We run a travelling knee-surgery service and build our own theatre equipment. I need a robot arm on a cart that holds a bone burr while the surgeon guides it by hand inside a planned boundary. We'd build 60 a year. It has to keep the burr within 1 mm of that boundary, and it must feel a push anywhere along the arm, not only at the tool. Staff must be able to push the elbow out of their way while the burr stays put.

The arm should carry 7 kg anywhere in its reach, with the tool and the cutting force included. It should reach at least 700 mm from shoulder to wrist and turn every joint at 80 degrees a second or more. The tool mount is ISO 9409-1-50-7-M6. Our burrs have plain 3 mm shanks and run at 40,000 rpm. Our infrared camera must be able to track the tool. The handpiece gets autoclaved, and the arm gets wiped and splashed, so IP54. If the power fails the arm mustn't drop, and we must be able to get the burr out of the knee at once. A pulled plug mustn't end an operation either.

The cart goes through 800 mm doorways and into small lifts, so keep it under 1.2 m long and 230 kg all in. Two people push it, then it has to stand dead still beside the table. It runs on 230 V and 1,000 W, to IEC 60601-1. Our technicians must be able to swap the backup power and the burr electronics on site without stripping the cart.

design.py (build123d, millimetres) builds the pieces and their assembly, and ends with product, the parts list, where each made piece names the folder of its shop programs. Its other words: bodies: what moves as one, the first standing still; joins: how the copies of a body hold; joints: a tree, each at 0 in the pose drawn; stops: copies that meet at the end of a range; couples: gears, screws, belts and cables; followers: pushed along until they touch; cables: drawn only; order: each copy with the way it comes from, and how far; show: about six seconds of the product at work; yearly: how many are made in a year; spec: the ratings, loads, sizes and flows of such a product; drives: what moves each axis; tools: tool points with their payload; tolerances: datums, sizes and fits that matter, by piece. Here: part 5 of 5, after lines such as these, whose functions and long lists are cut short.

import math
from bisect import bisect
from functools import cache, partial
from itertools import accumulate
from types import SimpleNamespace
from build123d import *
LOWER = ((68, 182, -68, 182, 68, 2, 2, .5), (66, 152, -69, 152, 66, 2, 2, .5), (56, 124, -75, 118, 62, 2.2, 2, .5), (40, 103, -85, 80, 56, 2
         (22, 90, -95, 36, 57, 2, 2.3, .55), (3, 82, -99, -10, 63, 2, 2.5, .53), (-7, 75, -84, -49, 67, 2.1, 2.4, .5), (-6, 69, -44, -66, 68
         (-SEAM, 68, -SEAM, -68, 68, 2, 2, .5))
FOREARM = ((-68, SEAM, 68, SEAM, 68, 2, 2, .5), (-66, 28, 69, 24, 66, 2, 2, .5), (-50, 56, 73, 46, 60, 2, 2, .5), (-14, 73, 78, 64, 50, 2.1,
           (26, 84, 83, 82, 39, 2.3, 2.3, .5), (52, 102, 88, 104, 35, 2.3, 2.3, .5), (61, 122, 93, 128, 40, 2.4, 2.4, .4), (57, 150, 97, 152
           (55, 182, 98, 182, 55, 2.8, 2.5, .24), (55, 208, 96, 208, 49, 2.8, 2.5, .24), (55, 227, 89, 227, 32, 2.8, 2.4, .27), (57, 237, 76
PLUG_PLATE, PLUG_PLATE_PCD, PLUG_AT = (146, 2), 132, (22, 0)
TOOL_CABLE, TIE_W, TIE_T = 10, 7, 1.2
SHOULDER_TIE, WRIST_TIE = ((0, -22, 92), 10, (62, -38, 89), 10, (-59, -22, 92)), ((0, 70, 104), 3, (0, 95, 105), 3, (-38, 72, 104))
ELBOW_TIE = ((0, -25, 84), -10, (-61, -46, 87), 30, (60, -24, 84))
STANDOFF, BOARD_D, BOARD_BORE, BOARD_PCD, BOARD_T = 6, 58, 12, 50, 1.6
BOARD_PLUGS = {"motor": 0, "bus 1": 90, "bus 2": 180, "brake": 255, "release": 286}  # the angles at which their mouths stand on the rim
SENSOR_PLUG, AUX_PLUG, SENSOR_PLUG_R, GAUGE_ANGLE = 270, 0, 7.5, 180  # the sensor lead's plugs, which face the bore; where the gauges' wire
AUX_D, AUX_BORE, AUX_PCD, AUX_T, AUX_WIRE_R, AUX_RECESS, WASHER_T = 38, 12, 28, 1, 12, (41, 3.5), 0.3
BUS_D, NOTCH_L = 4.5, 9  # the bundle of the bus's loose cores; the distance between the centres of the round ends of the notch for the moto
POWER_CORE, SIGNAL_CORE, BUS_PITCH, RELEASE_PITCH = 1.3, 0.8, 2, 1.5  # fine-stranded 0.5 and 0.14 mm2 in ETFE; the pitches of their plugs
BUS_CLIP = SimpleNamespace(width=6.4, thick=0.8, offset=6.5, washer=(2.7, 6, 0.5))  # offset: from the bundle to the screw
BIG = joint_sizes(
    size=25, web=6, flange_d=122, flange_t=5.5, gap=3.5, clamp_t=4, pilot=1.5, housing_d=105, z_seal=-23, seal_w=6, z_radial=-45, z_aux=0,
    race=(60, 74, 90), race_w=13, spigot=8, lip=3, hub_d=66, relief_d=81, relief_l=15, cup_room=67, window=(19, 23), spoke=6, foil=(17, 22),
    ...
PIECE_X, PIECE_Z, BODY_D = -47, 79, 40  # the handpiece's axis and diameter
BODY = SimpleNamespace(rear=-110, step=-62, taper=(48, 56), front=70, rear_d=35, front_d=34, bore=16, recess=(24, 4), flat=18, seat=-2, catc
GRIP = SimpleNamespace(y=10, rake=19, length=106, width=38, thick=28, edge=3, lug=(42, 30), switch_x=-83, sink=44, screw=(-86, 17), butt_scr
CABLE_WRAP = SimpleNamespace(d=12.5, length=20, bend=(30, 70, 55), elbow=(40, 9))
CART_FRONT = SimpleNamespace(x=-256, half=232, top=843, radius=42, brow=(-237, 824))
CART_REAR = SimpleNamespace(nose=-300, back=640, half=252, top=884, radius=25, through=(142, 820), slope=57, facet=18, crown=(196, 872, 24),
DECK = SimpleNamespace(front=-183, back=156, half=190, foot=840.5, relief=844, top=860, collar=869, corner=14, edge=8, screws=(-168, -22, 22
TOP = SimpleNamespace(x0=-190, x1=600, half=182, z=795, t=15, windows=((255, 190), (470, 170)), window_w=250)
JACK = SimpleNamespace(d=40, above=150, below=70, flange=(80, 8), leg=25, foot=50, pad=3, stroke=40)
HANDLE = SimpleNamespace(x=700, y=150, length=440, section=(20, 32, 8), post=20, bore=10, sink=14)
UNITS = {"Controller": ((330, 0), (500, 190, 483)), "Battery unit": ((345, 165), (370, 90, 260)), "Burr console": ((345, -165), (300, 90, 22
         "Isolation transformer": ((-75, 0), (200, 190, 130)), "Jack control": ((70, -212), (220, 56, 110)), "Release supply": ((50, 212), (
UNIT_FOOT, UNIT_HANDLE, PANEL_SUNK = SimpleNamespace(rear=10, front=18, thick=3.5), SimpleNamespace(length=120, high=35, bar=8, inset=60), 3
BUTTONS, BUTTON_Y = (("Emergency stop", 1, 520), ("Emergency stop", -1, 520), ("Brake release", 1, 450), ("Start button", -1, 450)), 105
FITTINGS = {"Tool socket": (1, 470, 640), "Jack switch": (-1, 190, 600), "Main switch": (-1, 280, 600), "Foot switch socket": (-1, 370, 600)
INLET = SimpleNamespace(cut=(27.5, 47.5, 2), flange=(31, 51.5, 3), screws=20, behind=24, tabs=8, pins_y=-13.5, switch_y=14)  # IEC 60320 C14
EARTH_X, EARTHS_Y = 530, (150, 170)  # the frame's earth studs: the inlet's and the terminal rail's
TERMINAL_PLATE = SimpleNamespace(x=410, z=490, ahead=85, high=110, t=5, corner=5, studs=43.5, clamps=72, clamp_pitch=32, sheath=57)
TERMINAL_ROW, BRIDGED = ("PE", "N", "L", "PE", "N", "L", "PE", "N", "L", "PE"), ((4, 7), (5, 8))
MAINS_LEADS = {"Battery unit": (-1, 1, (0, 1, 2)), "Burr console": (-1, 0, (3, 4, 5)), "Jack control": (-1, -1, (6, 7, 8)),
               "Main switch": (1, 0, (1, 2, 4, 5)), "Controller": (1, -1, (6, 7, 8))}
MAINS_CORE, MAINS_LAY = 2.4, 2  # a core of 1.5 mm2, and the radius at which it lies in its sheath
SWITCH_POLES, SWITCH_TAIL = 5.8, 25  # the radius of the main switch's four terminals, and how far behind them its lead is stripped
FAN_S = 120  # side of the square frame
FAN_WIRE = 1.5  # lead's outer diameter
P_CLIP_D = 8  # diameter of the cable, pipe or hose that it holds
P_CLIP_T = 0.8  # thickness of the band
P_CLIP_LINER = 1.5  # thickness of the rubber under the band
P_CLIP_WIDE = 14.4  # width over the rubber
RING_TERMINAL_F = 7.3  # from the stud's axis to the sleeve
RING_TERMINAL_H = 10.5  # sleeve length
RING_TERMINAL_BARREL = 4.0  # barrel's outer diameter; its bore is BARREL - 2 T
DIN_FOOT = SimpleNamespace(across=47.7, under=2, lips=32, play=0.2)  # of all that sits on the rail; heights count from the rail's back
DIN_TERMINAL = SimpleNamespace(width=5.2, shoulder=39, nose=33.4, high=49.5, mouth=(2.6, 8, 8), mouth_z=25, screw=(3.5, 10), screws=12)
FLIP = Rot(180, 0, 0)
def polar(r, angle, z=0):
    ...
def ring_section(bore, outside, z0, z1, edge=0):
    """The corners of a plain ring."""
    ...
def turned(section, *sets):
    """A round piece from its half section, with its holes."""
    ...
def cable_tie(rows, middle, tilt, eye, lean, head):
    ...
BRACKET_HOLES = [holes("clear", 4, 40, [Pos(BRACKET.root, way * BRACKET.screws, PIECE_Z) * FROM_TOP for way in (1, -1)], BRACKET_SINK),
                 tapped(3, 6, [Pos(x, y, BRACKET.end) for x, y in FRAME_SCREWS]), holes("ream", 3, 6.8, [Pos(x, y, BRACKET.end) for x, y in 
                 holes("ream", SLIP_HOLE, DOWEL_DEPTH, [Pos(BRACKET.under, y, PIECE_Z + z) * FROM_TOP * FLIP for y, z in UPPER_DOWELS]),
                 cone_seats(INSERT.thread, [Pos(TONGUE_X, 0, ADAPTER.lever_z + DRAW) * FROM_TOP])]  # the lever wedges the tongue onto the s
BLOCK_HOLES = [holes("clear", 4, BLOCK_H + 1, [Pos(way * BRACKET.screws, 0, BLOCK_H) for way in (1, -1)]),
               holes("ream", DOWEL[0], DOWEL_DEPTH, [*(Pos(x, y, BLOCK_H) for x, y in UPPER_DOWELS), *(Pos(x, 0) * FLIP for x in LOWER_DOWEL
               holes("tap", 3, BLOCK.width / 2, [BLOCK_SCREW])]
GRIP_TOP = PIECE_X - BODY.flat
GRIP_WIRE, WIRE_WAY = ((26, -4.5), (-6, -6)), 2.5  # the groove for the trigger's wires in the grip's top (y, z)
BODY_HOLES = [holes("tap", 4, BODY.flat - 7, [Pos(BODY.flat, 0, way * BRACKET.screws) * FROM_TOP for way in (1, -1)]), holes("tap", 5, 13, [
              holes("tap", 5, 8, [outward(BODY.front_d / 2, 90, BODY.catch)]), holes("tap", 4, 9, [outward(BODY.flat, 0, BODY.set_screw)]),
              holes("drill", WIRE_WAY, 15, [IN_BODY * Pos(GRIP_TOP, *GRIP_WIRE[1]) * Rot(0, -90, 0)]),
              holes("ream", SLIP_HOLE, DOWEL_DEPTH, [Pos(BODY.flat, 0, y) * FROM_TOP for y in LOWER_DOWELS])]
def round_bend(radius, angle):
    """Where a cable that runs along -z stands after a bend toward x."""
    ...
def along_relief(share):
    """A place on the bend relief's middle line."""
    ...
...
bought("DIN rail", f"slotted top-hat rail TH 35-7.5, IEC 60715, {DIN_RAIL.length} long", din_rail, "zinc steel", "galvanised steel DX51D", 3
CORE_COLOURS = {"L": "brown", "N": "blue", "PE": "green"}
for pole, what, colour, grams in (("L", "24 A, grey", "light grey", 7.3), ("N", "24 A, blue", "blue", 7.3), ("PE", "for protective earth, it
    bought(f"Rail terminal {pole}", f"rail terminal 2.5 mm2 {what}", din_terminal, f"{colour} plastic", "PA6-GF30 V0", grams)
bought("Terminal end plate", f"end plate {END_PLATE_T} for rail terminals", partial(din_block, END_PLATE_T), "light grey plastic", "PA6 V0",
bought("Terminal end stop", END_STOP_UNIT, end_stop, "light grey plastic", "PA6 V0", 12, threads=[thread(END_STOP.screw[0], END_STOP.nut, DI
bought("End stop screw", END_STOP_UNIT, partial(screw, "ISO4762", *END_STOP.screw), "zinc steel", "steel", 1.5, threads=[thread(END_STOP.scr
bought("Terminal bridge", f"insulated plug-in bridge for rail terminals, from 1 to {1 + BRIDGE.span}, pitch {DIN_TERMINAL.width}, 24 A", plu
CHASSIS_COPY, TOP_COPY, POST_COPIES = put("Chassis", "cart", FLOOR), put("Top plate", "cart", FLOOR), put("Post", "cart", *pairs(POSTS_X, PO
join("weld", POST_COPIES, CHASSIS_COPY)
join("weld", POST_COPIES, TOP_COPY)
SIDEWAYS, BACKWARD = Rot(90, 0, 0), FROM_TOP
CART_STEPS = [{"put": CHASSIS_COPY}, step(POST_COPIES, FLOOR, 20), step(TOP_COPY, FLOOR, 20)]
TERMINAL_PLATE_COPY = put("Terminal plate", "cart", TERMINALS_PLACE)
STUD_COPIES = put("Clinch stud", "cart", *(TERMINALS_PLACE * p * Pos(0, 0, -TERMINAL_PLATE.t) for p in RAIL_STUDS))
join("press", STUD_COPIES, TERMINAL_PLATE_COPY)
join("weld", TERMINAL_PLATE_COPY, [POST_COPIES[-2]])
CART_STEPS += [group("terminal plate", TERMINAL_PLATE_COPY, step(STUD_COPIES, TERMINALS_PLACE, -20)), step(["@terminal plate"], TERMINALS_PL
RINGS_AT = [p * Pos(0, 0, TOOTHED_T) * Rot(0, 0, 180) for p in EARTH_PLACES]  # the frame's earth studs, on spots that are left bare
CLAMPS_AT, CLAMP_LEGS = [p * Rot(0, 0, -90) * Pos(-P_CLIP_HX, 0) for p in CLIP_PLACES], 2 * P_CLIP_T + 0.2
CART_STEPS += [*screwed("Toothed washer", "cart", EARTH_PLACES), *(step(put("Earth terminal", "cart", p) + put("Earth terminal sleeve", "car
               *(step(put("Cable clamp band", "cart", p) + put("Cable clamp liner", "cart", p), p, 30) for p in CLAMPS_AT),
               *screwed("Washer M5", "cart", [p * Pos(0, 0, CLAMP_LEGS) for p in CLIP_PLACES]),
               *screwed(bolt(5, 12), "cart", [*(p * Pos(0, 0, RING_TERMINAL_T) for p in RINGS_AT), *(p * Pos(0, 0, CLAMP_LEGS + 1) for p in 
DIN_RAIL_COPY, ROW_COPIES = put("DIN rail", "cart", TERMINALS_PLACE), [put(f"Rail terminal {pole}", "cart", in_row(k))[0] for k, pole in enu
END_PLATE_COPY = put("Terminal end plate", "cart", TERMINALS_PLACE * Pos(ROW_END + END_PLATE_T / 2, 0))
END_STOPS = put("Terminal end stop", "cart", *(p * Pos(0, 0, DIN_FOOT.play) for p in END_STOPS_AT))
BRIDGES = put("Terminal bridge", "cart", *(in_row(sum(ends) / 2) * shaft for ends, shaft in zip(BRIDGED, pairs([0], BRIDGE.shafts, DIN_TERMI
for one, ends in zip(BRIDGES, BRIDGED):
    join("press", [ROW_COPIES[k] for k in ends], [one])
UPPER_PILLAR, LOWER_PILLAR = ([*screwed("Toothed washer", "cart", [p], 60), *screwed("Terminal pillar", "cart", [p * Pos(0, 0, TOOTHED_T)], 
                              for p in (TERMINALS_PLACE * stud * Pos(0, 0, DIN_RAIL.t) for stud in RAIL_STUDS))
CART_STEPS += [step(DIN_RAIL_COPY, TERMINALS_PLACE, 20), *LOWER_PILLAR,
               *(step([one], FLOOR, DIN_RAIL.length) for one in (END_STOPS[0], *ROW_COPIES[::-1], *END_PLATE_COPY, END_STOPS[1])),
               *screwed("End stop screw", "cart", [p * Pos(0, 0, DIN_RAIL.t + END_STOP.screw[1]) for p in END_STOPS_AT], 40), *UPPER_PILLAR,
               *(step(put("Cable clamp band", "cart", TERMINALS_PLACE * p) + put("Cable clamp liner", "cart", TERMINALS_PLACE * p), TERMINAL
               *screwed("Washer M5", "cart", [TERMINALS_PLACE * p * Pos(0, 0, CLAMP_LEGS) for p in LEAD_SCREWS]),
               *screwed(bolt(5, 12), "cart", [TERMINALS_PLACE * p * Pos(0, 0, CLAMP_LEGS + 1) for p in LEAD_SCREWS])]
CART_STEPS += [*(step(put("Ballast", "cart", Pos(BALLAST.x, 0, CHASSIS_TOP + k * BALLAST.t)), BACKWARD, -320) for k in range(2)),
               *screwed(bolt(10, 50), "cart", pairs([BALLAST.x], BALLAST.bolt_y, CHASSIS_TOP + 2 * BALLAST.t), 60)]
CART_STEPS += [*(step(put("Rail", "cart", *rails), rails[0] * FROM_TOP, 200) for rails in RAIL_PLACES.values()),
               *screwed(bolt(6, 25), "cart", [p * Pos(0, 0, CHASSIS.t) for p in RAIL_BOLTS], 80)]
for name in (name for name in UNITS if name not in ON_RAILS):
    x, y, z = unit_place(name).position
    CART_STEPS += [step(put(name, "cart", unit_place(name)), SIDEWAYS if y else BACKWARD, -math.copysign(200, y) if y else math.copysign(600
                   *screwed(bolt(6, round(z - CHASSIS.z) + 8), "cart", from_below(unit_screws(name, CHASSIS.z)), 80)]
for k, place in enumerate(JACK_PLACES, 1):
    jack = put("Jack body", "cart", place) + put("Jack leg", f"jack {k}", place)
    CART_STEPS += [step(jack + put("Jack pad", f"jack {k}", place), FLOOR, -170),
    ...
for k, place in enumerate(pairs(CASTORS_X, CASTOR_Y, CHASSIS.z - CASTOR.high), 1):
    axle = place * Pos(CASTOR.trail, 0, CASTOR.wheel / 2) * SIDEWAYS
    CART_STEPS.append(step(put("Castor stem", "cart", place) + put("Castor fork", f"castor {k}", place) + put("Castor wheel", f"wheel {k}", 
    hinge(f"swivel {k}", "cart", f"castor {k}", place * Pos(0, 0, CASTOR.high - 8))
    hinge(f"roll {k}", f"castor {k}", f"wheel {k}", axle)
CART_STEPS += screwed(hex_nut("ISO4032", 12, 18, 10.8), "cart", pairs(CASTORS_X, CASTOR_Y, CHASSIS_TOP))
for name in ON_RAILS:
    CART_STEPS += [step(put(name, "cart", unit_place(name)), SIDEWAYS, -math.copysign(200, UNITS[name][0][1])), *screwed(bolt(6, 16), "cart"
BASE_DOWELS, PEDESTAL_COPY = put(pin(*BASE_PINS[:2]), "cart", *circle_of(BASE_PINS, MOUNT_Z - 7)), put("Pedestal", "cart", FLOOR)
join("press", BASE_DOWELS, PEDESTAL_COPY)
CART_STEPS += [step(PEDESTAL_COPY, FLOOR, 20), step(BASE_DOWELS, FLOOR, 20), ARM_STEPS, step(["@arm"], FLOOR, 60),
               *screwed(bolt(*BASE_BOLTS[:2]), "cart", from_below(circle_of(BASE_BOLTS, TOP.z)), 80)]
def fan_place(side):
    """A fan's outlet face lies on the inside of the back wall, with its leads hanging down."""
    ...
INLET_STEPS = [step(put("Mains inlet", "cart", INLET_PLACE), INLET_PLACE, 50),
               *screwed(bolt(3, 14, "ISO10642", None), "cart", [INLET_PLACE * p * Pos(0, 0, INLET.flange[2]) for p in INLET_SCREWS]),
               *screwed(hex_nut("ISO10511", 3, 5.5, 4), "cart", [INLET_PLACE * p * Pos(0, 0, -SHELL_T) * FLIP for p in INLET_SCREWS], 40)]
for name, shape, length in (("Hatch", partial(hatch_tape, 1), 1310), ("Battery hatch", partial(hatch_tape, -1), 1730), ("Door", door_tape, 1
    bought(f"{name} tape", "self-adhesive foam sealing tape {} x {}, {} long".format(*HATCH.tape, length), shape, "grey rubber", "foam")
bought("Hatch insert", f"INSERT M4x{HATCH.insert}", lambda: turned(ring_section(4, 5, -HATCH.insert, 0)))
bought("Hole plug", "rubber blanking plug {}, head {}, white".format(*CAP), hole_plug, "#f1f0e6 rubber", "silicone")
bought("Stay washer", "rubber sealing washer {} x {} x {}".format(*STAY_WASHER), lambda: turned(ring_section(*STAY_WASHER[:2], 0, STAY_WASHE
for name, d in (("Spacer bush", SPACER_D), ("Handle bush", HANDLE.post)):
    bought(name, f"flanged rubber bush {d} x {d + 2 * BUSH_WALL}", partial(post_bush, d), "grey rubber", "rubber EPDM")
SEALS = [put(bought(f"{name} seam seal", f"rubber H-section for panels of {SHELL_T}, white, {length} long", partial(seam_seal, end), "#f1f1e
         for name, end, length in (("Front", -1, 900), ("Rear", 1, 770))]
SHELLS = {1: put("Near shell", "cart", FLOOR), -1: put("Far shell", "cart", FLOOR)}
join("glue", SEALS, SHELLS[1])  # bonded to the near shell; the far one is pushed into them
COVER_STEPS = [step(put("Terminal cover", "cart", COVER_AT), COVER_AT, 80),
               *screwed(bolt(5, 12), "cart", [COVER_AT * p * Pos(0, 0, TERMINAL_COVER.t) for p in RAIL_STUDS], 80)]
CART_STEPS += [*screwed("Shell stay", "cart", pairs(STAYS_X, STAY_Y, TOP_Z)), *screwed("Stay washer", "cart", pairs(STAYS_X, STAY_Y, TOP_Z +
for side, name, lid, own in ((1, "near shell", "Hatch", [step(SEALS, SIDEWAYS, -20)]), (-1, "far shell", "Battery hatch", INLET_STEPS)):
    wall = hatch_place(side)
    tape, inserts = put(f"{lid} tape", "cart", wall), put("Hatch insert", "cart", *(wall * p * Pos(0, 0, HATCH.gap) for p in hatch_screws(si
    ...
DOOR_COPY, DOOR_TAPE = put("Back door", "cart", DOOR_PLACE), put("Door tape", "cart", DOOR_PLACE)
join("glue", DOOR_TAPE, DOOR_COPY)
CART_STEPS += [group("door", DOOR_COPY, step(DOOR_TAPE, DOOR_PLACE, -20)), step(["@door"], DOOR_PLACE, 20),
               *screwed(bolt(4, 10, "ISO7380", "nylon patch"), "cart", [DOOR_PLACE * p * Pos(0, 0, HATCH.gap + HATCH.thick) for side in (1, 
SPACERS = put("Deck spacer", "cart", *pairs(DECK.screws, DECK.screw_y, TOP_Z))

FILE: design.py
SPACER_BUSHES = put("Spacer bush", "cart", *pairs(DECK.screws, DECK.screw_y, CART_FRONT.top - DECK.screw_y * LEAN))
HANDLE_POSTS = put("Handle post", "cart", *(p * BACKWARD for p in pairs([TOP.x1], HANDLE.y, HANDLE_Z)))
HANDLE_BUSHES = put("Handle bush", "cart", *(p * BACKWARD for p in pairs([CART_REAR.back - HANDLE.y * LEAN], HANDLE.y, HANDLE_Z)))
REAR_DECK, SEALANT = put("Rear deck", "cart", FLOOR), put(bought("Deck sealant", "silicone sealant, grey", deck_sealant, "#77797b rubber", "silicone"), "cart", FLOOR)
for one, post in zip(SPACER_BUSHES + HANDLE_BUSHES, SPACERS + HANDLE_POSTS):
    join("press", [one], [post])
join("glue", SEALANT, REAR_DECK)
CART_STEPS += [step(SPACERS, FLOOR, 40), step(SPACER_BUSHES, FLOOR, 20), step(put("Front deck", "cart", FLOOR), BACKWARD, -150), step(REAR_DECK, FLOOR, 30),
               *screwed(bolt(5, 50), "cart", pairs(DECK.screws, DECK.screw_y, DECK.top - DECK.sink), 60), {"put": SEALANT, "in_place": "poured"},
               step(HANDLE_POSTS, BACKWARD, 60), step(HANDLE_BUSHES, BACKWARD, 80),
               step(put("Handle bar", "cart", Pos(HANDLE.x + HANDLE.section[0] / 2, 0, HANDLE_Z)), BACKWARD, 20),
               *screwed(bolt(8, 120), "cart", [p * BACKWARD for p in pairs([HANDLE.x + HANDLE.section[0] - HANDLE.sink], HANDLE.y, HANDLE_Z)], 140)]

# ---------------------------------------------------------------- cables
TIE = "cable tie 7 wide with an eye, white"
TIES = []
for name, length, k, rows, sizes in (("Shoulder", 450, 1, LOWER, SHOULDER_TIE), ("Elbow", 450, 3, LOWER, ELBOW_TIE), ("Wrist", 250, 5, FOREARM, WRIST_TIE)):
    TIES += put(bought(f"{name} tie", f"{TIE}, {length} long", partial(cable_tie, rows, *sizes), "white plastic", "PA6", length / 100, flexible=True), LINKS[k], CASTING[k])
    join("tie", TIES[-1:], CASTINGS[k])
bought("Cable wrap", f"self-fusing silicone tape, {CABLE_WRAP.length} wide", lambda: turned(ring_section(TOOL_CABLE, CABLE_WRAP.d, 0, CABLE_WRAP.length)), "#3c3d3f rubber", "silicone", 1)
WRAPS_AT = [REAR_AT * along_relief(1) * Rot(0, 0, CABLE_WRAP.bend[2]) * round_bend(*CABLE_WRAP.bend[:2]) * FLIP,
            CASTING[3] * Pos(*ELBOW_TIE[2]) * Rot(ELBOW_TIE[3], 0, 180) * round_bend(*CABLE_WRAP.elbow) * Pos(0, 0, -CABLE_WRAP.length)]
TOOL_STEPS += [{"put": put("Cable wrap", HAND, WRAPS_AT[0]) + put("Cable wrap", LINKS[3], WRAPS_AT[1]), "in_place": "wound"}, {"put": TIES, "in_place": "tied"}]
IN_WRAP = [(0, 0, z, 0, 0, 1) for z in (0, CABLE_WRAP.length)]
IN_RING = (RING_TERMINAL_F + RING_TERMINAL_H, 0, RING_TERMINAL_BARREL / 2, -1, 0, 0)
PLUG_Z = BOARD_T + 1.3  # the middle of a plug's mouth
IN_CLIP = Pos(0, -BUS_CLIP.offset, BUS_CLIP.thick + BUS_D / 2)  # the middle of a clip's loop, with x outward
# The bus's cores in the order of their poles, and the release pair: diameter, colour, and radius and angle in the bundle
OUTER_LAY, INNER_LAY = (BUS_D - POWER_CORE) / 2, SIGNAL_CORE / math.sqrt(2)
BUS_CORES = [*((POWER_CORE, "red", OUTER_LAY, angle) for angle in (155, 205, 255)),
             *((SIGNAL_CORE, colour, INNER_LAY, angle) for colour, angle in (("orange", 180), ("white", 270), ("blue", 90), ("yellow", 0))),
             *((POWER_CORE, "black", OUTER_LAY, angle) for angle in (105, 55, 305))]
RELEASE_CORES = [(SIGNAL_CORE, "grey", OUTER_LAY, -15), (SIGNAL_CORE, "brown", OUTER_LAY, 15)]


def cable(d, finish, *runs):
    return {"d": d, "finish": finish, "through": [stop for one in runs for stop in one]}


def run(body, place, *stops):
    """A cable's stops on one body: (x, y, z) and the way it runs there, in the coordinates of a place."""
    return [[body, point(place, *s[:3]), way(place, *Vector(s[3:]).normalized())] for s in stops]


def on_link(k, *stops):
    return run(LINKS[k], CASTING[k], *stops)


def back(stops):
    return [[body, at, [-v for v in heading]] for body, at, heading in stops[::-1]]


def plug_place(d, name):
    """The middle of a drive board, with x through the mouth of that plug."""
    return d.under * Rot(0, 0, BOARD_PLUGS[name])


def at_plug(d, name, *stops, pole=0):
    """Stops before one plug of a drive board, and the mouth itself."""
    return run(d.fixed, plug_place(d, name), *stops, (BOARD_D / 2 - 3, pole * BUS_PITCH, PLUG_Z, -1, 0, 0))


def at_release(d, name, core):
    """A core of the release pair leaves the bus above that plug, crosses the board and turns down into its own."""
    first, turn = name == "bus 1", BOARD_PLUGS["release"] - BOARD_PLUGS[name]
    turn -= 360 * (first and d.s is BIG)
    bend, way_round = 3 * SIGNAL_CORE, math.copysign(90, turn)
    x, y, z, beside = BOARD_D / 2 - 1, (2 * core + first - 1.5) * RELEASE_PITCH, PLUG_Z + 2 * bend, (core - 0.5) * RELEASE_PITCH
    return (run(d.fixed, plug_place(d, name), (x - 2, beside, z, -1, 0, 0), (*polar(16 - 5 * first + beside * way_round / 90, turn / 2, z - core), *polar(1, turn / 2 + way_round)))
            + run(d.fixed, plug_place(d, "release"), (x, y, z, 1, 0, 0), (x + bend, y, z - bend, 0, 0, -1), (x, y, PLUG_Z, -1, 0, 0)))


def through_tube(d):
    """From the output flange down the tube, where the bus twists, through the clip on the board and round to its plug."""
    return (run(d.moving, d.out, (0, 0, 0, 0, 0, -1)) + run(d.fixed, d.under, (0, 0, 1, 0, 0, 1)) + run(d.fixed, d.board_clip * IN_CLIP, (-15, 0, 0, 1, 0, 0), (3, 0, 0, 1, 0, 0))
            + run(d.fixed, plug_place(d, d.plug), (26, -28, 7, 1, 0, -0.15), (38, -16, 5, 0, 1, -0.05)))


def over_flange(d):
    """In through the clip on an output flange."""
    return run(d.moving, d.flange_clip * IN_CLIP, (3, 0, 0, -1, 0, 0), (-15, 0, 0, -1, 0, 0))


def carried(side, turn):
    """A direction across a cable, taken round a bend without twist."""
    before, after = turn
    return side - (before + after) * (side.dot(after) / (1 + before.dot(after)))


def bus(start, end, *runs):
    """The loose cores between two plugs (drive, name), along the middle line of their bundle. With no start, they come out of the arm's connector."""
    stops = [stop for one in runs for stop in one]
    first, last = plug_place(*start) if start else ARM * Rot(0, -90, 0), plug_place(*end)
    headings = [Vector(h) for h in (way(first, 1, 0, 0), *(stop[2] for stop in stops), way(last, -1, 0, 0))]
    sides = list(accumulate(zip(headings, headings[1:]), carried, initial=Vector(way(first, 0, 1, 0))))
    lay = sides[-1].get_signed_angle(Vector(way(last, 0, 1, 0)), headings[-1]) / (len(stops) - 1)
    middle = [(body, SCENE.inverse() * Plane(at, x_dir=sides[k + 1], z_dir=heading).location * Rot(0, 0, k * lay)) for k, (body, at, heading) in enumerate(stops)]
    ends = [*(partial(at_plug, pole=k - (len(BUS_CORES) - 1) / 2) for k in range(len(BUS_CORES))), *(partial(at_release, core=k) for k in range(len(RELEASE_CORES)))]
    return [cable(d, f"{colour} plastic", back(into(*start)) if start else [], *(run(body, place, (*polar(r, angle), 0, 0, 1)) for body, place in middle), into(*end))
            for (d, colour, r, angle), into in zip(BUS_CORES + RELEASE_CORES, ends)]


def drive_leads(d):
    """The motor's, the brake's, the sensor's and the gauges' leads of one drive."""
    s, r, side, motor = d.s, d.s.can_d / 2, BUS_D / 2 + 0.6, []
    for phase, colour in ((-1, "red"), (0, "black"), (1, "white")):
        for row in (-1, 1):  # two leads a phase lie in two rows in their bush, and fan out to the plug
            y, level, bend, pole = s.wire * phase, s.z_board - s.z_tail - 3 + row * s.wire / 2, (4 - row / 2) * s.wire, 6 * phase + row
            motor.append(cable(s.wire, f"{colour} rubber", run(
                d.fixed, d.under, (s.stator[0] / 2 - s.rim, y, level, 1, 0, 0), (r, y, level, 1, 0, 0), (r + bend, y, level + bend, 0, 0, 1),
                (r + bend, 0.9 * pole, PLUG_Z - bend, 0, 0.1 * phase, 1), (r, pole, PLUG_Z, -1, 0, 0), (BOARD_D / 2 - 3, pole, PLUG_Z, -1, 0, 0))))
    brake = at_plug(d, "brake", (34.4, 0, -STANDOFF, 0, 0, 1) if s is BIG else (r, 0, -STANDOFF - 2, 1, 0, 0), (34.4, 0, -2.6, 0, 0, 1))
    sensor = [run(d.moving, d.out * Pos(0, 0, s.z_aux) * Rot(0, 0, AUX_PLUG), (SENSOR_PLUG_R, y, 2.8, -1, 0, 0), (side + 3.3, y, 2.8, -1, 0, 0), (side, y, -0.5, 0, 0, -1))
              + run(d.fixed, d.under * Rot(0, 0, SENSOR_PLUG), (side, -y, -1.5, 0, 0, 1), (SENSOR_PLUG_R, -y, 3.1, 1, 0, 0)) for y in (0.55, -0.55)]
    foil = (s.foil[0], 0, s.z_split + 0.9, -1, 0, 0) if s is BIG else (AUX_WIRE_R, 0, s.z_split + 0.4, 0, 0, 1)
    gauges = run(d.moving, d.out * Rot(0, 0, GAUGE_ANGLE), foil, (AUX_WIRE_R, 0, s.z_split + 5.5, 0, 0, 1), (AUX_WIRE_R, 0, s.z_aux + WASHER_T + AUX_T, 0, 0, 1))
    return [*motor, cable(1, "grey rubber", brake), *(cable(1, "grey rubber", pair) for pair in sensor), cable(1, "grey rubber", gauges)]


def lower_harness(k, roll, bend):
    slack = on_link(k, (14, -20, 112, 0.2, -0.9, -1), (0, -66, 58, -0.3, 0, -1))
    return bus((roll, "bus 2"), (bend, "bus 2"), back(through_tube(roll)), slack, over_flange(bend), through_tube(bend))


def upper_harness(k, bend, roll):
    return bus((bend, "bus 1"), (roll, "bus 1"), on_link(k, (24, -72, 52, 0.1, 0.5, 1), (25, -58, 76, 0, 0.65, 1), (24, -46, 100, 0, 0.2, 1)))


def trigger_wire(finish, side):
    stops = ((GRIP.switch_x, 29, 0, 0, -1, -0.6), (GRIP.switch_x + 4.5, *GRIP_WIRE[0], 1, 0, 0), (GRIP_TOP - 4.5, *GRIP_WIRE[0], 1, 0, 0),
             (GRIP_TOP - 1.2, 22.5, -4.7, 0, -1, -0.06), (GRIP_TOP - 1.4, -2.8, -5.8, 0, -1, -0.05),
             (GRIP_TOP + 1.6, *GRIP_WIRE[1], 1, 0, 0), (PIECE_X - 5, *GRIP_WIRE[1], 1, 0, 0), (PIECE_X, -12, -5, 0, -1, 0), (PIECE_X, BODY.rear + 18, -4, 0, -1, 0))
    return cable(1, finish, run(HAND, HANDLE_AT * Pos(0, 0, side), *stops))


def in_cart(d, finish, *stops):
    return cable(d, finish, run("cart", FLOOR, *stops))


def unit_top(name, dx, dy=0, heading=-1):
    return (*(unit_place(name) * Pos(dx, dy, UNITS[name][1][2])).position, 0, 0, heading)


def to_controller(y, bend=32):
    """Along the controller's top and round into its front panel, behind the door."""
    x, _, z, *_ = unit_top("Controller", UNITS["Controller"][1][0] / 2 - PANEL_SUNK)
    return run("cart", Pos(x, y, z - 5), (0, 0, bend, 1, 0, 0), (bend, 0, 0, 0, 0, -1), (0, 0, -bend, -1, 0, 0))


def to_jack_control(x, z):
    """Across the cart at x and z, and down its near side."""
    return run("cart", FLOOR, (x, -130, z, 0, -1, 0), (x, UNITS["Jack control"][0][1], z - 80, 0, 0, -1), unit_top("Jack control", x - 130))


def behind(place, depth):
    return run("cart", place, (0, 0, -depth, 0, 0, -1))


def jack_lead(k, *stops):
    return cable(5, "black rubber", run("cart", FLOOR, *stops), run("cart", JACK_PLACES[k], (0, 0, JACK.above, 0, 0, -1)))


def under_button(k, x=0, y=0):
    """From the back of a button on the top, down through the frame's window."""
    _, side, at = BUTTONS[k]
    return behind(Pos(x, y) * top_place(at, BUTTON_Y, side), 47) + run("cart", FLOOR, (at + x, y - side * (BUTTON_Y - 2), TOP.z, 0, 0, -1))


def from_terminal(k, side, deep=0):
    """Out of one clamp of a terminal, from so deep in its mouth."""
    return run("cart", in_row(k), (0, side * (DIN_FOOT.across / 2 - deep), DIN_TERMINAL.mouth_z, 0, side, 0))


def sheath_end(name):
    """Where a mains lead is stripped, between its clamp and the terminals; z runs on through the clamp."""
    side, level, _ = MAINS_LEADS[name]
    at = (level * TERMINAL_PLATE.clamp_pitch, side * TERMINAL_PLATE.sheath, P_CLIP_D / 2 + P_CLIP_LINER + P_CLIP_T)
    return TERMINALS_PLACE * Plane(at, x_dir=(1, 0, 0), z_dir=(0, side, 0)).location


def from_rail(name):
    return run("cart", sheath_end(name), *((0, 0, z, 0, 0, 1) for z in (0, TERMINAL_PLATE.clamps - TERMINAL_PLATE.sheath + P_CLIP_WIDE / 2)))


def mains_cores(name):
    """The stripped cores of a lead, one to a clamp; on the main switch's lead at both ends."""
    side, _, row = MAINS_LEADS[name]
    for k, angle in zip(row, (45, 315, 135, 225) if name == "Main switch" else (330, 90, 210)):
        finish = f"{CORE_COLOURS[TERMINAL_ROW[k]]} rubber"
        yield cable(MAINS_CORE, finish, from_terminal(k, side, DIN_TERMINAL.mouth[1]), from_terminal(k, side), run("cart", sheath_end(name), (*polar(MAINS_LAY, angle), 0, 0, 1)))
        if name == "Main switch":
            yield cable(MAINS_CORE, finish, *(behind(fitting_place(name) * Pos(*polar(r, angle)), 47 + tail) for r, tail in ((SWITCH_POLES, 0), (MAINS_LAY, SWITCH_TAIL))))

def to_arm(y):
    return back(run("cart", Pos(0, y) * ARM_PLUG, (0, 0, 28, 0, 0, 1)))


# Supply rails
#   230 V, 10 A: mains inlet with its fuse and two-pole switch -> isolation transformer -> battery unit -> terminal rail -> main switch -> bridged terminals ->
#     controller, burr console and jack control; the release supply charges from the transformer. The units' leads are 3 x 1.5 mm2 with earth. The main switch is
#     all plastic outside and has one lead of 4 x 1.5 mm2, L and N there and back. Each screw of the switch and each clamp on the rail takes one conductor, in a ferrule.
#   Earth: from the inlet by a wire of its own to the frame's first stud, and so to handle, deck and arm; from the second stud by 2.5 mm2 to the rail's PE terminals;
#     from there to battery unit, controller, burr console and jack control in their leads, and by a wire to the transformer, whose lead earths the release supply
#   From the controller, with the CAN pair: arm connector -> the drive boards of A1 to A7, plug to plug through each cable tube
#     48 V for the bridges, 8 A behind a slow fuse and 12.6 A at the controller's limit, on three cores and three contacts a rail (2.7 and 4.2 A each), through the stop contactor;
#       the controller's chopper takes what the motors feed back
#     48 V stop line, 1.2 A behind a 2 A fuse, through the stop relay: it feeds the brakes and the gate drivers
#     48 V for the logic, 0.2 A behind a 1 A fuse, not switched by a stop
#   48 V, 0.5 A, floating, from the release supply's own battery: brake release, both poles -> arm connector -> release pair -> the brake coils of A1 and A5 to A7
#   12 V, 0.3 A from the stop line and 3.3 V, 0.15 A from the logic's line: made on each drive board, for its gate drivers, and for its logic, read heads and auxiliary board
#   24 V, 0.5 A from the controller: both fans, which draw air in under the skirt and blow it out at the back, and the buttons and the foot switch
#   24 V, 8 A from the burr console: tool socket -> outer cable -> handpiece plug -> burr motor
#   24 V, 8 A from the jack control: the four jacks, each by its own lead, while the jack switch is held
# Each joint: motor -> bridge (two leads a phase, 11 A at the peak); brake -> brake switch, with a suppressor that lets it close at once (brake lead);
#   both read heads are soldered to the drive board; two gauge bridges -> two amplifying converters on the auxiliary board -> drive board (sensor lead, through the tube).
# Both rings are absolute. The motor's angle and the joint's zero, at its stop lug, are taught on the bench and kept on the drive board.
# Either emergency stop cuts the jacks by two contacts of their own and takes the console's enable, and the motors stop and hold the arm. Within 0.3 s two timed channels open,
#   whatever the software does, and each alone takes the motors' torque and closes the brakes: the contactor cuts the bridges' rail and discharges it, which opens
#   a switch in every brake's return; the relay opens the stop line. Every board reads both, and the start button resets them only after each has been tried alone.
#   The surgeon holds the grip and swings the burr out of the knee. The clamp lever frees the handpiece from the arm with no power at all.
# The controller enables the jacks only while the arm is parked and braked and the burr is off, and enables arm and burr only while the jack control reports four feet down.
# The data socket links the controller to the navigation station. The foot switch enables motion and guiding by hand, and the trigger enables the burr through the outer cable.
# The bus is twelve loose cores with no sheath, six of 0.5 mm2 and six of 0.14, so that a joint's whole range only lays them 3 degrees askew. A clip holds them on each
#   side of every joint, ahead of the plugs. Their contacts are drawn through the tubes and then clipped into their plugs.
# The cart's leads, the tool's cable and the gauge and brake leads are each one sheathed cable, and their plugs aren't drawn
CABLES = [
    cable(TOOL_CABLE, "black rubber", run(HAND, REAR_AT * along_relief(1), (0, 0, 0, 0, 0, -1)), run(HAND, WRAPS_AT[0], *IN_WRAP),
          on_link(5, (177, -21, 194, -0.5, 0.9, -0.1), (116, 60, 185, -0.8, 0.8, -0.15), (24, 105, 150, -1, -0.1, -0.9), (*WRIST_TIE[2], 0, 0, -1), (-22, 125, 55, -0.8, 0.3, -0.7)),
          on_link(4, (96, -105, 199, 0.3, 0.1, -1)),
          on_link(3, (108, 78, 112, -1, -0.1, 0), (5, 62, 100, -1, -0.25, -0.25), (-60, 35, 60, -0.5, -1, -0.9)), run(LINKS[3], WRAPS_AT[1], *IN_WRAP),
          on_link(3, (*ELBOW_TIE[2], 0, -0.5, 0.87)),
          on_link(2, (55, -52, 205, -0.1, -0.05, -1), (62, -58, 106, 0.1, -0.05, -1), (72, -60, 15, 0, 0.1, -1), (56, -24, -58, -0.6, 0.8, -0.6)),
          on_link(1, (*SHOULDER_TIE[2], 0, -0.18, 1)),
          run("cart", FLOOR, (18, 98, 1008, -0.2, 0.6, -1), (0, 205, 885, -0.1, 1, -0.9), (40, 275, 815, 1, 0.2, -0.3), (120, 268, 828, 1, -0.5, 0.4),
              (160, 212, 862, 0.3, -1, 0.45),
              (176, 100, 896, 0, -1, 0.2), (168, -17, 915, -0.2, -1, 0), (142, -141, 898, -0.15, -1, -0.3), (131, -232, 860, 0, -1, -0.7),
              (170, -294, 746, 0.7, -0.2, -1), (322, -295, 662, 1, -0.1, -0.2), (425, -330, 643, 1, -0.1, 0)), back(run("cart", fitting_place("Tool socket"), (0, 0, 28, 0, 0, 1)))),
    cable(4, "black rubber", run(HAND, PIECE, (0, 0, BODY.rear + 18, 0, 0, 1), (0, 0, BODY.seat, 0, 0, 1))),
    trigger_wire("red rubber", 0.55), trigger_wire("black rubber", -0.55),
    *bus(None, (A1, "bus 1"), on_link(0, (*PLUG_AT, 16, 0, 0, 1), (36, -7, 33, 0.87, -0.5, 0.1), (47, -28, 39, 0, -1, 0.35), (30, -41, 51, -1, 0.15, 0.4))),
    *lower_harness(1, A1, A2), *upper_harness(2, A2, A3), *lower_harness(3, A3, A4), *upper_harness(4, A4, A5),
    *bus((A5, "bus 2"), (A6, "bus 1"), back(through_tube(A5)), on_link(5, (8, 16, 60, 0, 1, 0.6), (0, 56, 88, -0.1, 0.9, 1), (0, 80, 126, 0, 0.35, 1)), over_flange(A6), through_tube(A6)),
    *bus((A6, "bus 2"), (A7, "bus 1"), on_link(6, (42, -16, -7, 0, -0.75, 0.85), (27, -38, 17, -0.6, -0.25, 0.85))),
    *(lead for d in CARTRIDGES for lead in drive_leads(d)),
    cable(10, "black rubber", back(to_controller(2.5)), run("cart", FLOOR, (140, 2.5, 660, -1, 0, 0.1)), to_arm(2.5)),
    cable(8, "black rubber", behind(INLET_PLACE * Pos(0, INLET.switch_y), INLET.behind + INLET.tabs),
          *(run("cart", p, (0, 0, P_CLIP_D / 2 + P_CLIP_LINER + P_CLIP_T, 0, -1, 0)) for p in CLAMPS_AT),
          run("cart", FLOOR, (-70, 100, 690, -0.1, -0.2, -1), unit_top("Isolation transformer", 0, 40))),
    cable(3, "green rubber", behind(INLET_PLACE * Pos(0, INLET.pins_y + 2), INLET.behind + INLET.tabs),
          run("cart", FLOOR, (490, 150, 700, 0, -0.4, 1), (478, 150, 765, -0.2, 0, 1)),
          run("cart", RINGS_AT[0], IN_RING)),
    cable(3, "green rubber", from_terminal(0, 1), run("cart", Pos(497, EARTHS_Y[1]), (0, 0, 575, 0, 0, 1), (0, 0, 777, 0, 0, 1)), run("cart", RINGS_AT[1], IN_RING)),
    cable(3, "green rubber", from_terminal(len(TERMINAL_ROW) - 1, -1),
          run("cart", FLOOR, (345, 166, 462, -1, 0, -0.3), (270, 122, 440, -1, -0.3, 0), (60, 104, 440, -1, -0.2, 0), unit_top("Isolation transformer", 75, 40))),
    in_cart(8, "black rubber", unit_top("Isolation transformer", 50, 60, 1), (50, 115, 500, 1, 0.2, 0.5), (160, 120, 520, 1, 0.1, 0), unit_top("Battery unit", -130, -15)),
    in_cart(8, "black rubber", unit_top("Isolation transformer", 75, 70, 1), (0, 145, 385, 0, 1, 0), unit_top("Release supply", -10, 10)),
    *(core for name in MAINS_LEADS for core in mains_cores(name)),
    cable(8, "black rubber", from_rail("Battery unit"), run("cart", FLOOR, (285, 165, 478, 0, 0, -1), unit_top("Battery unit", -60))),
    cable(8, "black rubber", from_rail("Main switch"), run("cart", FLOOR, (528, 144, 526, 0, 0, 1), (480, 144, 578, -1, 0, 0.2), (318, 144, 600, -1, 0, 0)),
          back(behind(fitting_place("Main switch"), 47 + SWITCH_TAIL))),
    cable(8, "black rubber", from_rail("Controller"), run("cart", FLOOR, (540, 144, 506, 0, 0, 1), (536, 144, 580, -0.1, 0, 1), (508, 86, 638, -0.2, -1, 0),
                                                          (505, 54, 638, 0, -1, 0), (541, 18, 644, 1, 0, 0.3)), to_controller(18)),
    cable(8, "black rubber", from_rail("Burr console"), run("cart", FLOOR, (260, 125, 550, 0, 0, 1), (266, 110, 660, 0.1, -0.4, 1), (300, 0, 720, 0.2, -1, 0),
                                                            (330, -160, 640, 0, -0.1, -1), unit_top("Burr console", -15))),
    cable(8, "black rubber", from_rail("Jack control"), run("cart", FLOOR, (240, 120, 530, 0, 0, 1), (234, 108, 655, -0.1, -0.4, 1), (205, 10, 715, -0.3, -1, 0)),
          to_jack_control(170, 715)),
    *(cable(5, "grey rubber", behind(fitting_place(name), depth), run("cart", Pos(FITTINGS[name][1], 0), (0, 120, 653, 0, -1, 0), (70, y, 653, 1, 0, 0)), to_controller(y))
      for name, depth, y in (("Foot switch socket", 20, 32), ("Data socket", 30, 44))),
    *(jack_lead(k, *stops) for k, stops in enumerate((
        (unit_top("Jack control", -25, 0, 1), (48, -150, 300, 0, 1, 0), (45, 120, 310, -0.3, 1, 0.1), (-110, 205, 335, -1, 0, 0)),
        (unit_top("Jack control", -85, 0, 1), (-95, -205, 345, -1, 0, 0)),
        (unit_top("Jack control", -5, 0, 1), (65, -160, 285, 0, 1, 0), (65, 70, 210, 0, 1, -0.5), (130, 118, 149, 1, 0, 0), (165, 155, 149, 0, 1, 0), (200, 192, 149, 1, 0, 0),
         (515, 192, 149, 1, 0, 0), (540, 195, 174, 0, 0, 1), (540, 205, 285, 0, 0, 1), (559, 205, 303, 1, 0, 0)),
        ((180, -192, 150, 1, 0, 0), (515, -192, 149, 1, 0, 0), (540, -195, 174, 0, 0, 1), (540, -205, 285, 0, 0, 1), (559, -205, 303, 1, 0, 0))))),
    cable(5, "grey rubber", back(to_controller(-38)), run("cart", FLOOR, (320, -38, 653, -1, 0, 0), (260, -105, 653, 0, -1, 0), (255, -165, 595, 0, 0, -1), unit_top("Burr console", -95))),
    cable(8, "black rubber", behind(fitting_place("Tool socket"), 20), run("cart", FLOOR, (468, -170, 570, 0, 0.1, -1), unit_top("Burr console", 120))),
    # The jacks: interlock with the controller, key switch, and both emergency stops
    cable(5, "grey rubber", back(to_controller(-24)), run("cart", FLOOR, (300, -24, 653, -1, 0, 0)), to_jack_control(215, 653)),
    cable(5, "yellow rubber", behind(fitting_place("Jack switch"), 47), run("cart", FLOOR, (185, 135, 655, -0.1, -0.8, 1), (165, 20, 700, -0.1, -1, 0)), to_jack_control(155, 700)),
    cable(5, "yellow rubber", under_button(0, -4), run("cart", FLOOR, (475, -115, 745, -1, 0, 0), (250, -85, 745, -1, 0, 0)), to_jack_control(200, 745)),
    cable(5, "yellow rubber", under_button(1, -4), run("cart", FLOOR, (480, 60, 745, -1, -0.8, 0), (250, -55, 745, -1, -0.4, 0)), to_jack_control(185, 745)),
    *(cable(5, "yellow rubber", under_button(k, 4), to_controller(y)) for k, y in enumerate((-66, 68, -52, 56))),
    # The release: from its supply through the button to the arm
    cable(5, "orange rubber", run("cart", FLOOR, unit_top("Release supply", 20, 0, 1), (70, 200, 690, 0, -0.1, 1), (105, 100, 768, 1, -1, 0), (422, -88, 768, 1, -0.5, 0)),
          back(under_button(2, -3, 4))),
    cable(5, "orange rubber", under_button(2, -3, -4), run("cart", FLOOR, (420, -105, 768, -1, 0.1, 0), (65, -15, 775, -1, 0.25, 0)), to_arm(-5.5)),
    *(cable(FAN_WIRE, f"{colour} rubber", run("cart", fan_place(side), (x, -FAN_S / 2 - 12, FAN_WIRE / 2, 0, -1, 0)), run("cart", FLOOR, (577, -side * 76 - x, 570, -1, 0, 0)))
      for side in (1, -1) for colour, x in (("red", FAN_WIRE / 2), ("black", -FAN_WIRE / 2)))]


def dowel_holes(h):
    """The close bands of a set of blind dowel holes, whose mouths lie on the datum face."""
    return {"datums": [list((h.places[0] * Pos(h.d * 0.75, 0)).position)],
            "features": [{"at": list((p * Pos(0, 0, -2)).position), "d": h.d, "size": "H7", "position": 0.02} for p in h.places]}


if __name__ == "__main__":
    assembly = Compound(children=[
        *placed("Base"),  # Base
        *placed("Lower link"),  # Lower link
        *placed("Upper link"),  # Upper link
        *placed("Forearm"),  # Forearm
        *placed("Wrist head"),  # Wrist head
        *placed("Link cover"),  # Link cover
        *placed("Wrist cover"),  # Wrist cover
        *placed("Band half"),  # Band half
        *placed("Connector plate"),  # Connector plate
        *placed("Tool flange"),  # Tool flange
        *placed("Output flange 25"),  # Output flange 25
        *placed("Output flange 20"),  # Output flange 20
        *placed("Roll clamp ring 25"),  # Roll clamp ring 25
        *placed("Bend clamp ring 25"),  # Bend clamp ring 25
        *placed("Roll clamp ring 20"),  # Roll clamp ring 20
        *placed("Bend clamp ring 20"),  # Bend clamp ring 20
        *placed("Stop block"),  # Stop block
        *placed("Gear housing 25"),  # Gear housing 25
        *placed("Wedged gear housing 25"),  # Wedged gear housing 25
        *placed("Gear housing 20"),  # Gear housing 20
        *placed("Torque sensor 25"),  # Torque sensor 25
        *placed("Torque sensor 20"),  # Torque sensor 20
        *placed("Motor housing 25"),  # Motor housing 25
        *placed("Motor housing 20"),  # Motor housing 20
        *placed("Brake seat 25"),  # Brake seat 25
        *placed("Brake seat 20"),  # Brake seat 20
        *placed("Rotor shaft 25"),  # Rotor shaft 25
        *placed("Rotor shaft 20"),  # Rotor shaft 20
        *placed("Cable tube 25"),  # Cable tube 25
        *placed("Cable tube 20"),  # Cable tube 20
        *placed("Drive board"),  # Drive board
        *placed("Auxiliary board"),  # Auxiliary board
        *placed("Tool adapter"),  # Tool adapter
        *placed("Tool bracket"),  # Tool bracket
        *placed("Mount block"),  # Mount block
        *placed("Handpiece body"),  # Handpiece body
        *placed("Grip"),  # Grip
        *placed("Nose"),  # Nose
        *placed("Nose tube"),  # Nose tube
        *placed("Spindle"),  # Spindle
        *placed("Spindle spacer"),  # Spindle spacer
        *placed("Lock ring"),  # Lock ring
        *placed("Marker frame"),  # Marker frame
        *placed("Near shell"),  # Near shell
        *placed("Far shell"),  # Far shell
        *placed("Hatch"),  # Hatch
        *placed("Battery hatch"),  # Battery hatch
        *placed("Back door"),  # Back door
        *placed("Front deck"),  # Front deck
        *placed("Rear deck"),  # Rear deck
        *placed("Chassis"),  # Chassis
        *placed("Post"),  # Post
        *placed("Top plate"),  # Top plate
        *placed("Terminal plate"),  # Terminal plate
        *placed("Terminal cover"),  # Terminal cover
        *placed("Ballast"),  # Ballast
        *placed("Rail"),  # Rail
        *placed("Pedestal"),  # Pedestal
        *placed("Deck spacer"),  # Deck spacer
        *placed("Handle post"),  # Handle post
        *placed("Handle bar"),  # Handle bar
        *placed("Roller bearing outer ring 25"),  # Roller bearing outer ring 25
        *placed("Roller bearing inner ring 25"),  # Roller bearing inner ring 25
        *placed("Ball bearing outer ring 25"),  # Ball bearing outer ring 25
        *placed("Ball bearing inner ring 25"),  # Ball bearing inner ring 25
        *placed("Tube bearing outer ring 25"),  # Tube bearing outer ring 25
        *placed("Tube bearing inner ring 25"),  # Tube bearing inner ring 25
        *placed("Stator 25"),  # Stator 25
        *placed("Stator windings 25"),  # Stator windings 25
        *placed("Rotor 25"),  # Rotor 25
        *placed("Brake 25"),  # Brake 25
        *placed("Brake disc 25"),  # Brake disc 25
        *placed("Motor encoder ring 25"),  # Motor encoder ring 25
        *placed("Output encoder ring 25"),  # Output encoder ring 25
        *placed("Strain gauges 25"),  # Strain gauges 25
        *placed("Cup shim 25"),  # Cup shim 25
        *placed("Flange shim 25"),  # Flange shim 25
        *placed("Wave washer 25"),  # Wave washer 25
        *placed("O-ring 25"),  # O-ring 25
        *placed("Lead bush 25"),  # Lead bush 25
        *placed("Tube bush 25"),  # Tube bush 25
        *placed("Lip seal 25"),  # Lip seal 25
        *placed("Roller bearing outer ring 20"),  # Roller bearing outer ring 20
        *placed("Roller bearing inner ring 20"),  # Roller bearing inner ring 20
        *placed("Ball bearing outer ring 20"),  # Ball bearing outer ring 20
        *placed("Ball bearing inner ring 20"),  # Ball bearing inner ring 20
        *placed("Tube bearing outer ring 20"),  # Tube bearing outer ring 20
        *placed("Tube bearing inner ring 20"),  # Tube bearing inner ring 20
        *placed("Stator 20"),  # Stator 20
        *placed("Stator windings 20"),  # Stator windings 20
        *placed("Rotor 20"),  # Rotor 20
        *placed("Brake 20"),  # Brake 20
        *placed("Brake disc 20"),  # Brake disc 20
        *placed("Motor encoder ring 20"),  # Motor encoder ring 20
        *placed("Output encoder ring 20"),  # Output encoder ring 20
        *placed("Strain gauges 20"),  # Strain gauges 20
        *placed("Cup shim 20"),  # Cup shim 20
        *placed("Flange shim 20"),  # Flange shim 20
        *placed("Wave washer 20"),  # Wave washer 20
        *placed("O-ring 20"),  # O-ring 20
        *placed("Lead bush 20"),  # Lead bush 20
        *placed("Tube bush 20"),  # Tube bush 20
        *placed("Lip seal 20"),  # Lip seal 20
        *placed("Read head"),  # Read head
        *placed("Standoff"),  # Standoff
        *placed("Shell stay"),  # Shell stay
        *placed("Board shim"),  # Board shim
        *placed("Cone screw M10x16, thread lock"),  # Cone screw M10x16, thread lock
        *placed("Sealing washer"),  # Sealing washer
        *placed("Bus clip"),  # Bus clip
        *placed("Washer M2.5"),  # Washer M2.5
        *placed("Nylon washer"),  # Nylon washer
        *placed("Circular spline 25x160"),  # Circular spline 25x160
        *placed("Flexspline 25x160"),  # Flexspline 25x160
        *placed("Wave generator 25x160"),  # Wave generator 25x160
        *placed("Dowel 4x8"),  # Dowel 4x8
        *placed("Dowel 3x10"),  # Dowel 3x10
        *placed("Screw M4x16, thread lock"),  # Screw M4x16, thread lock
        *placed("Screw M4x12, thread lock"),  # Screw M4x12, thread lock
        *placed("Screw M2.5x5, thread lock"),  # Screw M2.5x5, thread lock
        *placed("Screw M3x12, thread lock"),  # Screw M3x12, thread lock
        *placed("Screw M4x20, thread lock"),  # Screw M4x20, thread lock
        *placed("Screw M5x12, thread lock"),  # Screw M5x12, thread lock
        *placed("Screw M2.5x16, thread lock"),  # Screw M2.5x16, thread lock
        *placed("Screw M3x10, thread lock"),  # Screw M3x10, thread lock
        *placed("Screw M2x5, thread lock"),  # Screw M2x5, thread lock
        *placed("Screw M5x25, thread lock"),  # Screw M5x25, thread lock
        *placed("Circular spline 25x100"),  # Circular spline 25x100
        *placed("Flexspline 25x100"),  # Flexspline 25x100
        *placed("Wave generator 25x100"),  # Wave generator 25x100
        *placed("Circular spline 20x160"),  # Circular spline 20x160
        *placed("Flexspline 20x160"),  # Flexspline 20x160
        *placed("Wave generator 20x160"),  # Wave generator 20x160
        *placed("Dowel 3x6"),  # Dowel 3x6
        *placed("Screw M3x14, thread lock"),  # Screw M3x14, thread lock
        *placed("Screw M2x8, thread lock"),  # Screw M2x8, thread lock
        *placed("Screw M3x8, thread lock"),  # Screw M3x8, thread lock
        *placed("Screw M2x10, thread lock"),  # Screw M2x10, thread lock
        *placed("Screw M2x6, thread lock"),  # Screw M2x6, thread lock
        *placed("Countersunk screw M3x8, thread lock"),  # Countersunk screw M3x8, thread lock
        *placed("Link gasket"),  # Link gasket
        *placed("Wrist gasket"),  # Wrist gasket
        *placed("Arm connector"),  # Arm connector
        *placed("Panel nut"),  # Panel nut
        *placed("Screw M3x6, thread lock"),  # Screw M3x6, thread lock
        *placed("Burr motor"),  # Burr motor
        *placed("Burr motor shaft"),  # Burr motor shaft
        *placed("Handpiece O-ring"),  # Handpiece O-ring
        *placed("Burr"),  # Burr
        *placed("Burr bearing outer ring"),  # Burr bearing outer ring
        *placed("Spindle bearing outer ring"),  # Spindle bearing outer ring
        *placed("Burr bearing inner ring"),  # Burr bearing inner ring
        *placed("Spindle bearing inner ring"),  # Spindle bearing inner ring
        *placed("Spindle wave washer"),  # Spindle wave washer
        *placed("Spindle nut"),  # Spindle nut
        *placed("Collet"),  # Collet
        *placed("Collet nut"),  # Collet nut
        *placed("Coupling hub"),  # Coupling hub
        *placed("Coupling spider"),  # Coupling spider
        *placed("Hollow lock screw"),  # Hollow lock screw
        *placed("Nose screw"),  # Nose screw
        *placed("Handpiece socket"),  # Handpiece socket
        *placed("Handpiece plug"),  # Handpiece plug
        *placed("Bend relief"),  # Bend relief
        *placed("Trigger case"),  # Trigger case
        *placed("Trigger"),  # Trigger
        *placed("Marker"),  # Marker
        *placed("Marker post"),  # Marker post
        *placed("Sleeve"),  # Sleeve
        *placed("Thread insert"),  # Thread insert
        *placed("Clamp lever"),  # Clamp lever
        *placed("Dowel 6x16 A4"),  # Dowel 6x16 A4
        *placed("Dowel 4x8 A4"),  # Dowel 4x8 A4
        *placed("Dowel 3x10 A4"),  # Dowel 3x10 A4
        *placed("Set screw M2x3 A4, thread lock"),  # Set screw M2x3 A4, thread lock
        *placed("Screw M6x35 A4, thread lock"),  # Screw M6x35 A4, thread lock
        *placed("Set screw M4x6 A4, thread lock"),  # Set screw M4x6 A4, thread lock
        *placed("Button screw M4x6 A4, thread lock"),  # Button screw M4x6 A4, thread lock
        *placed("Screw M2x6 A4, thread lock"),  # Screw M2x6 A4, thread lock
        *placed("Screw M5x50 A4, thread lock"),  # Screw M5x50 A4, thread lock
        *placed("Set screw M3x10 A4, thread lock"),  # Set screw M3x10 A4, thread lock
        *placed("Screw M4x40 A4, thread lock"),  # Screw M4x40 A4, thread lock
        *placed("Button screw M4x8 A4, thread lock"),  # Button screw M4x8 A4, thread lock
        *placed("Screw M3x10 A4, thread lock"),  # Screw M3x10 A4, thread lock
        *placed("Castor stem"),  # Castor stem
        *placed("Castor fork"),  # Castor fork
        *placed("Castor wheel"),  # Castor wheel
        *placed("Jack body"),  # Jack body
        *placed("Jack leg"),  # Jack leg
        *placed("Jack pad"),  # Jack pad
        *placed("Controller"),  # Controller
        *placed("Battery unit"),  # Battery unit
        *placed("Burr console"),  # Burr console
        *placed("Isolation transformer"),  # Isolation transformer
        *placed("Jack control"),  # Jack control
        *placed("Release supply"),  # Release supply
        *placed("Emergency stop"),  # Emergency stop
        *placed("Tool socket"),  # Tool socket
        *placed("Brake release"),  # Brake release
        *placed("Start button"),  # Start button
        *placed("Jack switch"),  # Jack switch
        *placed("Main switch"),  # Main switch
        *placed("Foot switch socket"),  # Foot switch socket
        *placed("Data socket"),  # Data socket
        *placed("Mains inlet"),  # Mains inlet
        *placed("Fan frame"),  # Fan frame
        *placed("Fan rotor"),  # Fan rotor
        *placed("Fan leads"),  # Fan leads
        *placed("Cable clamp band"),  # Cable clamp band
        *placed("Cable clamp liner"),  # Cable clamp liner
        *placed("Earth terminal"),  # Earth terminal
        *placed("Earth terminal sleeve"),  # Earth terminal sleeve
        *placed("Washer M5"),  # Washer M5
        *placed("Toothed washer"),  # Toothed washer
        *placed("Clinch stud"),  # Clinch stud
        *placed("Terminal pillar"),  # Terminal pillar
        *placed("DIN rail"),  # DIN rail
        *placed("Rail terminal L"),  # Rail terminal L
        *placed("Rail terminal N"),  # Rail terminal N
        *placed("Rail terminal PE"),  # Rail terminal PE
        *placed("Terminal end plate"),  # Terminal end plate
        *placed("Terminal end stop"),  # Terminal end stop
        *placed("End stop screw"),  # End stop screw
        *placed("Terminal bridge"),  # Terminal bridge
        *placed("Screw M10x50, thread lock"),  # Screw M10x50, thread lock
        *placed("Screw M6x25, thread lock"),  # Screw M6x25, thread lock
        *placed("Screw M6x20, thread lock"),  # Screw M6x20, thread lock
        *placed("Screw M6x60, thread lock"),  # Screw M6x60, thread lock
        *placed("Lock nut M12"),  # Lock nut M12
        *placed("Screw M6x16, thread lock"),  # Screw M6x16, thread lock
        *placed("Dowel 6x16"),  # Dowel 6x16
        *placed("Screw M10x70, thread lock"),  # Screw M10x70, thread lock
        *placed("Countersunk screw M3x14"),  # Countersunk screw M3x14
        *placed("Lock nut M3"),  # Lock nut M3
        *placed("Hatch tape"),  # Hatch tape
        *placed("Battery hatch tape"),  # Battery hatch tape
        *placed("Door tape"),  # Door tape
        *placed("Hatch insert"),  # Hatch insert
        *placed("Hole plug"),  # Hole plug
        *placed("Stay washer"),  # Stay washer
        *placed("Spacer bush"),  # Spacer bush
        *placed("Handle bush"),  # Handle bush
        *placed("Front seam seal"),  # Front seam seal
        *placed("Rear seam seal"),  # Rear seam seal
        *placed("Lock nut M4"),  # Lock nut M4
        *placed("Button screw M4x16"),  # Button screw M4x16
        *placed("Button screw M5x12, nylon patch"),  # Button screw M5x12, nylon patch
        *placed("Button screw M5x16, nylon patch"),  # Button screw M5x16, nylon patch
        *placed("Button screw M4x10, nylon patch"),  # Button screw M4x10, nylon patch
        *placed("Deck sealant"),  # Deck sealant
        *placed("Screw M5x50, thread lock"),  # Screw M5x50, thread lock
        *placed("Screw M8x120, thread lock"),  # Screw M8x120, thread lock
        *placed("Shoulder tie"),  # Shoulder tie
        *placed("Elbow tie"),  # Elbow tie
        *placed("Wrist tie"),  # Wrist tie
        *placed("Cable wrap"),  # Cable wrap
    ])

product = {
    "name": "Orthopaedic surgical robot: seven-axis arm with a bone burr, on its cart",
    "yearly": 60,
    "pieces": PIECES,
    "bodies": BODIES,
    "joins": JOINS,
    "joints": JOINTS,
    "stops": STOPS,
    "couples": COUPLES,
    "followers": FOLLOWERS,
    "drives": DRIVES,
    "tools": [{"on": "Tool flange-1", "at": point(TOOL), "payload_kg": 7}],
    "cables": CABLES,
    "tolerances": {"Tool bracket": dowel_holes(BRACKET_HOLES[3]), "Mount block": dowel_holes(BLOCK_HOLES[1]), "Handpiece body": dowel_holes(BODY_HOLES[-1]),
                   "together": [["Tool bracket", "Marker frame"]]},
    "order": CART_STEPS + TOOL_STEPS,
    "show": [{"move": {"A1": -35, "A2": -25, "A3": 20, "A4": -15, "A5": -25, "A6": 25, "A7": -150}, "seconds": 1.5},
             {"move": {"A1": 0, "A2": -4, "A3": 0, "A4": 0, "A5": 0, "A6": 0, "A7": 0}, "seconds": 1.8},
             {"move": {"A2": 0, "burr": 1440}, "seconds": 0.7, "steady": True},
             {"move": {"A1": 2, "A4": 2, "A6": -6, "A7": 8, "burr": 3600}, "seconds": 1, "steady": True},
             {"move": {"A1": -2, "A4": -2, "A6": 6, "A7": -8, "burr": 5760}, "seconds": 1, "steady": True}],
    "spec": {"grams": 208000, "volts": 230, "watts": 1000, "mates": [["Tool flange-1", "PCD 50"]]},
}
